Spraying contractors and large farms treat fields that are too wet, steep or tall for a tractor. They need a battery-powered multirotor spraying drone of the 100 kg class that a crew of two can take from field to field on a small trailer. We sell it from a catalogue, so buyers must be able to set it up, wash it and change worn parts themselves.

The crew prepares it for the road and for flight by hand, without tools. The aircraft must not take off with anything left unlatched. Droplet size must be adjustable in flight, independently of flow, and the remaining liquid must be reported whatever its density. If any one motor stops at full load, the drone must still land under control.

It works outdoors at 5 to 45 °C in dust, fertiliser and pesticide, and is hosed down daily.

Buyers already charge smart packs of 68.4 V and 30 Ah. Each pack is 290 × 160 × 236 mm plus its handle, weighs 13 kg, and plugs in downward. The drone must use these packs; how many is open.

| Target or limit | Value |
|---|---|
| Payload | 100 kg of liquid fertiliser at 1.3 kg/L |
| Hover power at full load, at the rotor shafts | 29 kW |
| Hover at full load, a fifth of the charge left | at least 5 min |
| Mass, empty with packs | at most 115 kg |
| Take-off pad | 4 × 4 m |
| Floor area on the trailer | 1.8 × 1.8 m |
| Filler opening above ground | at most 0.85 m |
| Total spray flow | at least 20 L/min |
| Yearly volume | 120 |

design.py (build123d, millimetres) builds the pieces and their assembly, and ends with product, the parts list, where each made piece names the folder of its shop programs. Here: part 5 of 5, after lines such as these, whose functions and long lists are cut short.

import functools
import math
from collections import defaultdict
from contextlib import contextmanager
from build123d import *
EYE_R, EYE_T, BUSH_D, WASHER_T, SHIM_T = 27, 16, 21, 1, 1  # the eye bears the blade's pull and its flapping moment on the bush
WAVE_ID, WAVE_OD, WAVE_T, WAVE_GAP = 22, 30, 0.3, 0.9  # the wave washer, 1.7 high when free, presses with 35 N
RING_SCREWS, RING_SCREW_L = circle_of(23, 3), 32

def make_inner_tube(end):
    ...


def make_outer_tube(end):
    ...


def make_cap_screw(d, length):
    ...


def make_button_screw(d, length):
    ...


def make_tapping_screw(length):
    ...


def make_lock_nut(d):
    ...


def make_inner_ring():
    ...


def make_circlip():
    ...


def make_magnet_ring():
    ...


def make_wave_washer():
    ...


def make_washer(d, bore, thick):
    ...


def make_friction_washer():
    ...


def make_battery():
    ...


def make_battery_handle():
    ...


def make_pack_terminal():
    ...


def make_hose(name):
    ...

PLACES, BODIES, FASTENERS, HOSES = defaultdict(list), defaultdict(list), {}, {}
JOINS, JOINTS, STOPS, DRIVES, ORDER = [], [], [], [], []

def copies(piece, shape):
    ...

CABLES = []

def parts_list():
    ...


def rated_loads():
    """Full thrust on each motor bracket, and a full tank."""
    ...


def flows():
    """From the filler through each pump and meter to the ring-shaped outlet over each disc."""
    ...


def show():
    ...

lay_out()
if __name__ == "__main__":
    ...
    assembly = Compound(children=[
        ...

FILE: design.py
        *copies("Bearing inner ring", make_inner_ring()),  # Bearing inner ring
        *copies("Circlip", make_circlip()),  # Circlip
        *copies("Magnet ring", make_magnet_ring()),  # Magnet ring
        *copies("Friction washer", make_friction_washer()),  # Friction washer
        *copies("Wave washer", make_wave_washer()),  # Wave washer
        *copies("Shim ring", make_washer(WAVE_OD, WAVE_ID, SHIM_T)),  # Shim ring
        *copies("Rear inner tube", make_inner_tube(-1)),  # Rear inner tube
        *copies("Rear outer tube", make_outer_tube(-1)),  # Rear outer tube
        *copies("Battery", make_battery()),  # Battery
        *copies("Battery handle", make_battery_handle()),  # Battery handle
        *copies("Pack terminal", make_pack_terminal()),  # Pack terminal
        *copies("Left suction hose", make_hose("Left suction hose")),  # Left suction hose
        *copies("Left pump hose", make_hose("Left pump hose")),  # Left pump hose
        *copies("Left boom hose", make_hose("Left boom hose")),  # Left boom hose
        *copies("Nozzle hose", make_hose("Nozzle hose")),  # Nozzle hose
        *copies("Lance hose", make_hose("Lance hose")),  # Lance hose
        *copies("Right suction hose", make_hose("Right suction hose")),  # Right suction hose
        *copies("Right pump hose", make_hose("Right pump hose")),  # Right pump hose
        *copies("Right boom hose", make_hose("Right boom hose")),  # Right boom hose
        *copies("Button screw M4x10", make_button_screw(4, 10)),  # Button screw M4x10
        *copies("Button screw M4x8", make_button_screw(4, 8)),  # Button screw M4x8
        *copies("Button screw M5x10", make_button_screw(5, 10)),  # Button screw M5x10
        *copies("Button screw M5x12", make_button_screw(5, 12)),  # Button screw M5x12
        *copies("Button screw M5x16", make_button_screw(5, 16)),  # Button screw M5x16
        *copies("Button screw M5x8", make_button_screw(5, 8)),  # Button screw M5x8
        *copies("Button screw M6x16", make_button_screw(6, 16)),  # Button screw M6x16
        *copies("Button screw M8x12", make_button_screw(8, 12)),  # Button screw M8x12
        *copies("Button screw M8x16", make_button_screw(8, 16)),  # Button screw M8x16
        *copies("Cap screw M3x12", make_cap_screw(3, 12)),  # Cap screw M3x12
        *copies("Cap screw M3x6", make_cap_screw(3, 6)),  # Cap screw M3x6
        *copies("Cap screw M3x8", make_cap_screw(3, 8)),  # Cap screw M3x8
        *copies("Cap screw M4x16", make_cap_screw(4, 16)),  # Cap screw M4x16
        *copies("Cap screw M4x20", make_cap_screw(4, 20)),  # Cap screw M4x20
        *copies("Cap screw M4x12", make_cap_screw(4, 12)),  # Cap screw M4x12
        *copies("Cap screw M4x40", make_cap_screw(4, 40)),  # Cap screw M4x40
        *copies("Cap screw M5x20", make_cap_screw(5, 20)),  # Cap screw M5x20
        *copies("Cap screw M5x25", make_cap_screw(5, 25)),  # Cap screw M5x25
        *copies("Cap screw M5x30", make_cap_screw(5, 30)),  # Cap screw M5x30
        *copies("Cap screw M5x40", make_cap_screw(5, 40)),  # Cap screw M5x40
        *copies("Cap screw M6x20", make_cap_screw(6, 20)),  # Cap screw M6x20
        *copies("Cap screw M6x30", make_cap_screw(6, 30)),  # Cap screw M6x30
        *copies("Cap screw M6x55", make_cap_screw(6, 55)),  # Cap screw M6x55
        *copies("Cap screw M8x12", make_cap_screw(8, 12)),  # Cap screw M8x12
        *copies("Cap screw M8x20", make_cap_screw(8, 20)),  # Cap screw M8x20
        *copies("Cap screw M8x35", make_cap_screw(8, 35)),  # Cap screw M8x35
        *copies("Cap screw M8x45", make_cap_screw(8, 45)),  # Cap screw M8x45
        *copies("Lock nut M4", make_lock_nut(4)),  # Lock nut M4
        *copies("Lock nut M5", make_lock_nut(5)),  # Lock nut M5
        *copies("Lock nut M6", make_lock_nut(6)),  # Lock nut M6
        *copies("Lock nut M8", make_lock_nut(8)),  # Lock nut M8
        *copies("Tapping screw 3.5x13", make_tapping_screw(13)),  # Tapping screw 3.5x13
        *copies("Tapping screw 3.5x32", make_tapping_screw(RING_SCREW_L)),  # Tapping screw 3.5x32
    ])

    product = {
        "name": "Coaxial X8 spraying drone",
        "yearly": 120,
        "pieces": parts_list(),
        "bodies": dict(BODIES),
        "joins": JOINS,
        "joints": JOINTS,
        "stops": STOPS,
        "drives": DRIVES,
        "tools": [{"on": "Tank-1", "at": [-120, 0, 400], "payload_kg": 100}],
        "balances": True,
        #   Sockets to the two bus bars, and a 25 mm2 pair for each arm to the fuse box on its side. Each of the eight speed controllers has its own 125 A fuse there
        #   and a 13 mm2 ETFE pair (55 A, 130 A peak), plugged at both ends; three plugged 8 mm2 phases (80 A, 140 A peak) go on to its motor.
        #   Three 2.5 mm2 feeds share no fuse: bus bars (fusible link) to the main hub; right box (20 A) to the power module;
        #   left box (20 A) through the plugged trunk to the payload hub, 14 A for two pumps and four discs, each 2.2 A behind its own 4 A fuse.
        # 12 V rails, 3 A each: the power module feeds the flight controller alone; the converter on each hub (2 A fuse) feeds ports that are fused one by one.
        #   Main hub: the flight controller's other input, radar, camera and four lock sensors. Either input keeps the flight controller running.
        #   Payload hub: two flow meters, four load cells (the rear through the front), terrain radar and level switch.
        # Commands: each speed controller has its own isolated PWM line straight from the flight controller, past both hubs.
        #   Two isolated CAN buses carry the rest: one the main hub, radar, camera and both packs' data; the other, at 125 kbit/s for its 2 m stubs, all the spray gear.
        # Coaxial leads take the two satellite antennas, two whips and the camera's video to the flight controller. The motors have no brakes or encoders.
        "cables": CABLES,
        "order": ORDER,
        "show": show(),
        "spec": {"grams": 92000,  # the budget: empty, with both batteries; the pieces add up to nearer 104 kg
                 "volts": 68.4, "watts": 29000, "loads": rated_loads(), "flows": flows()},
    }
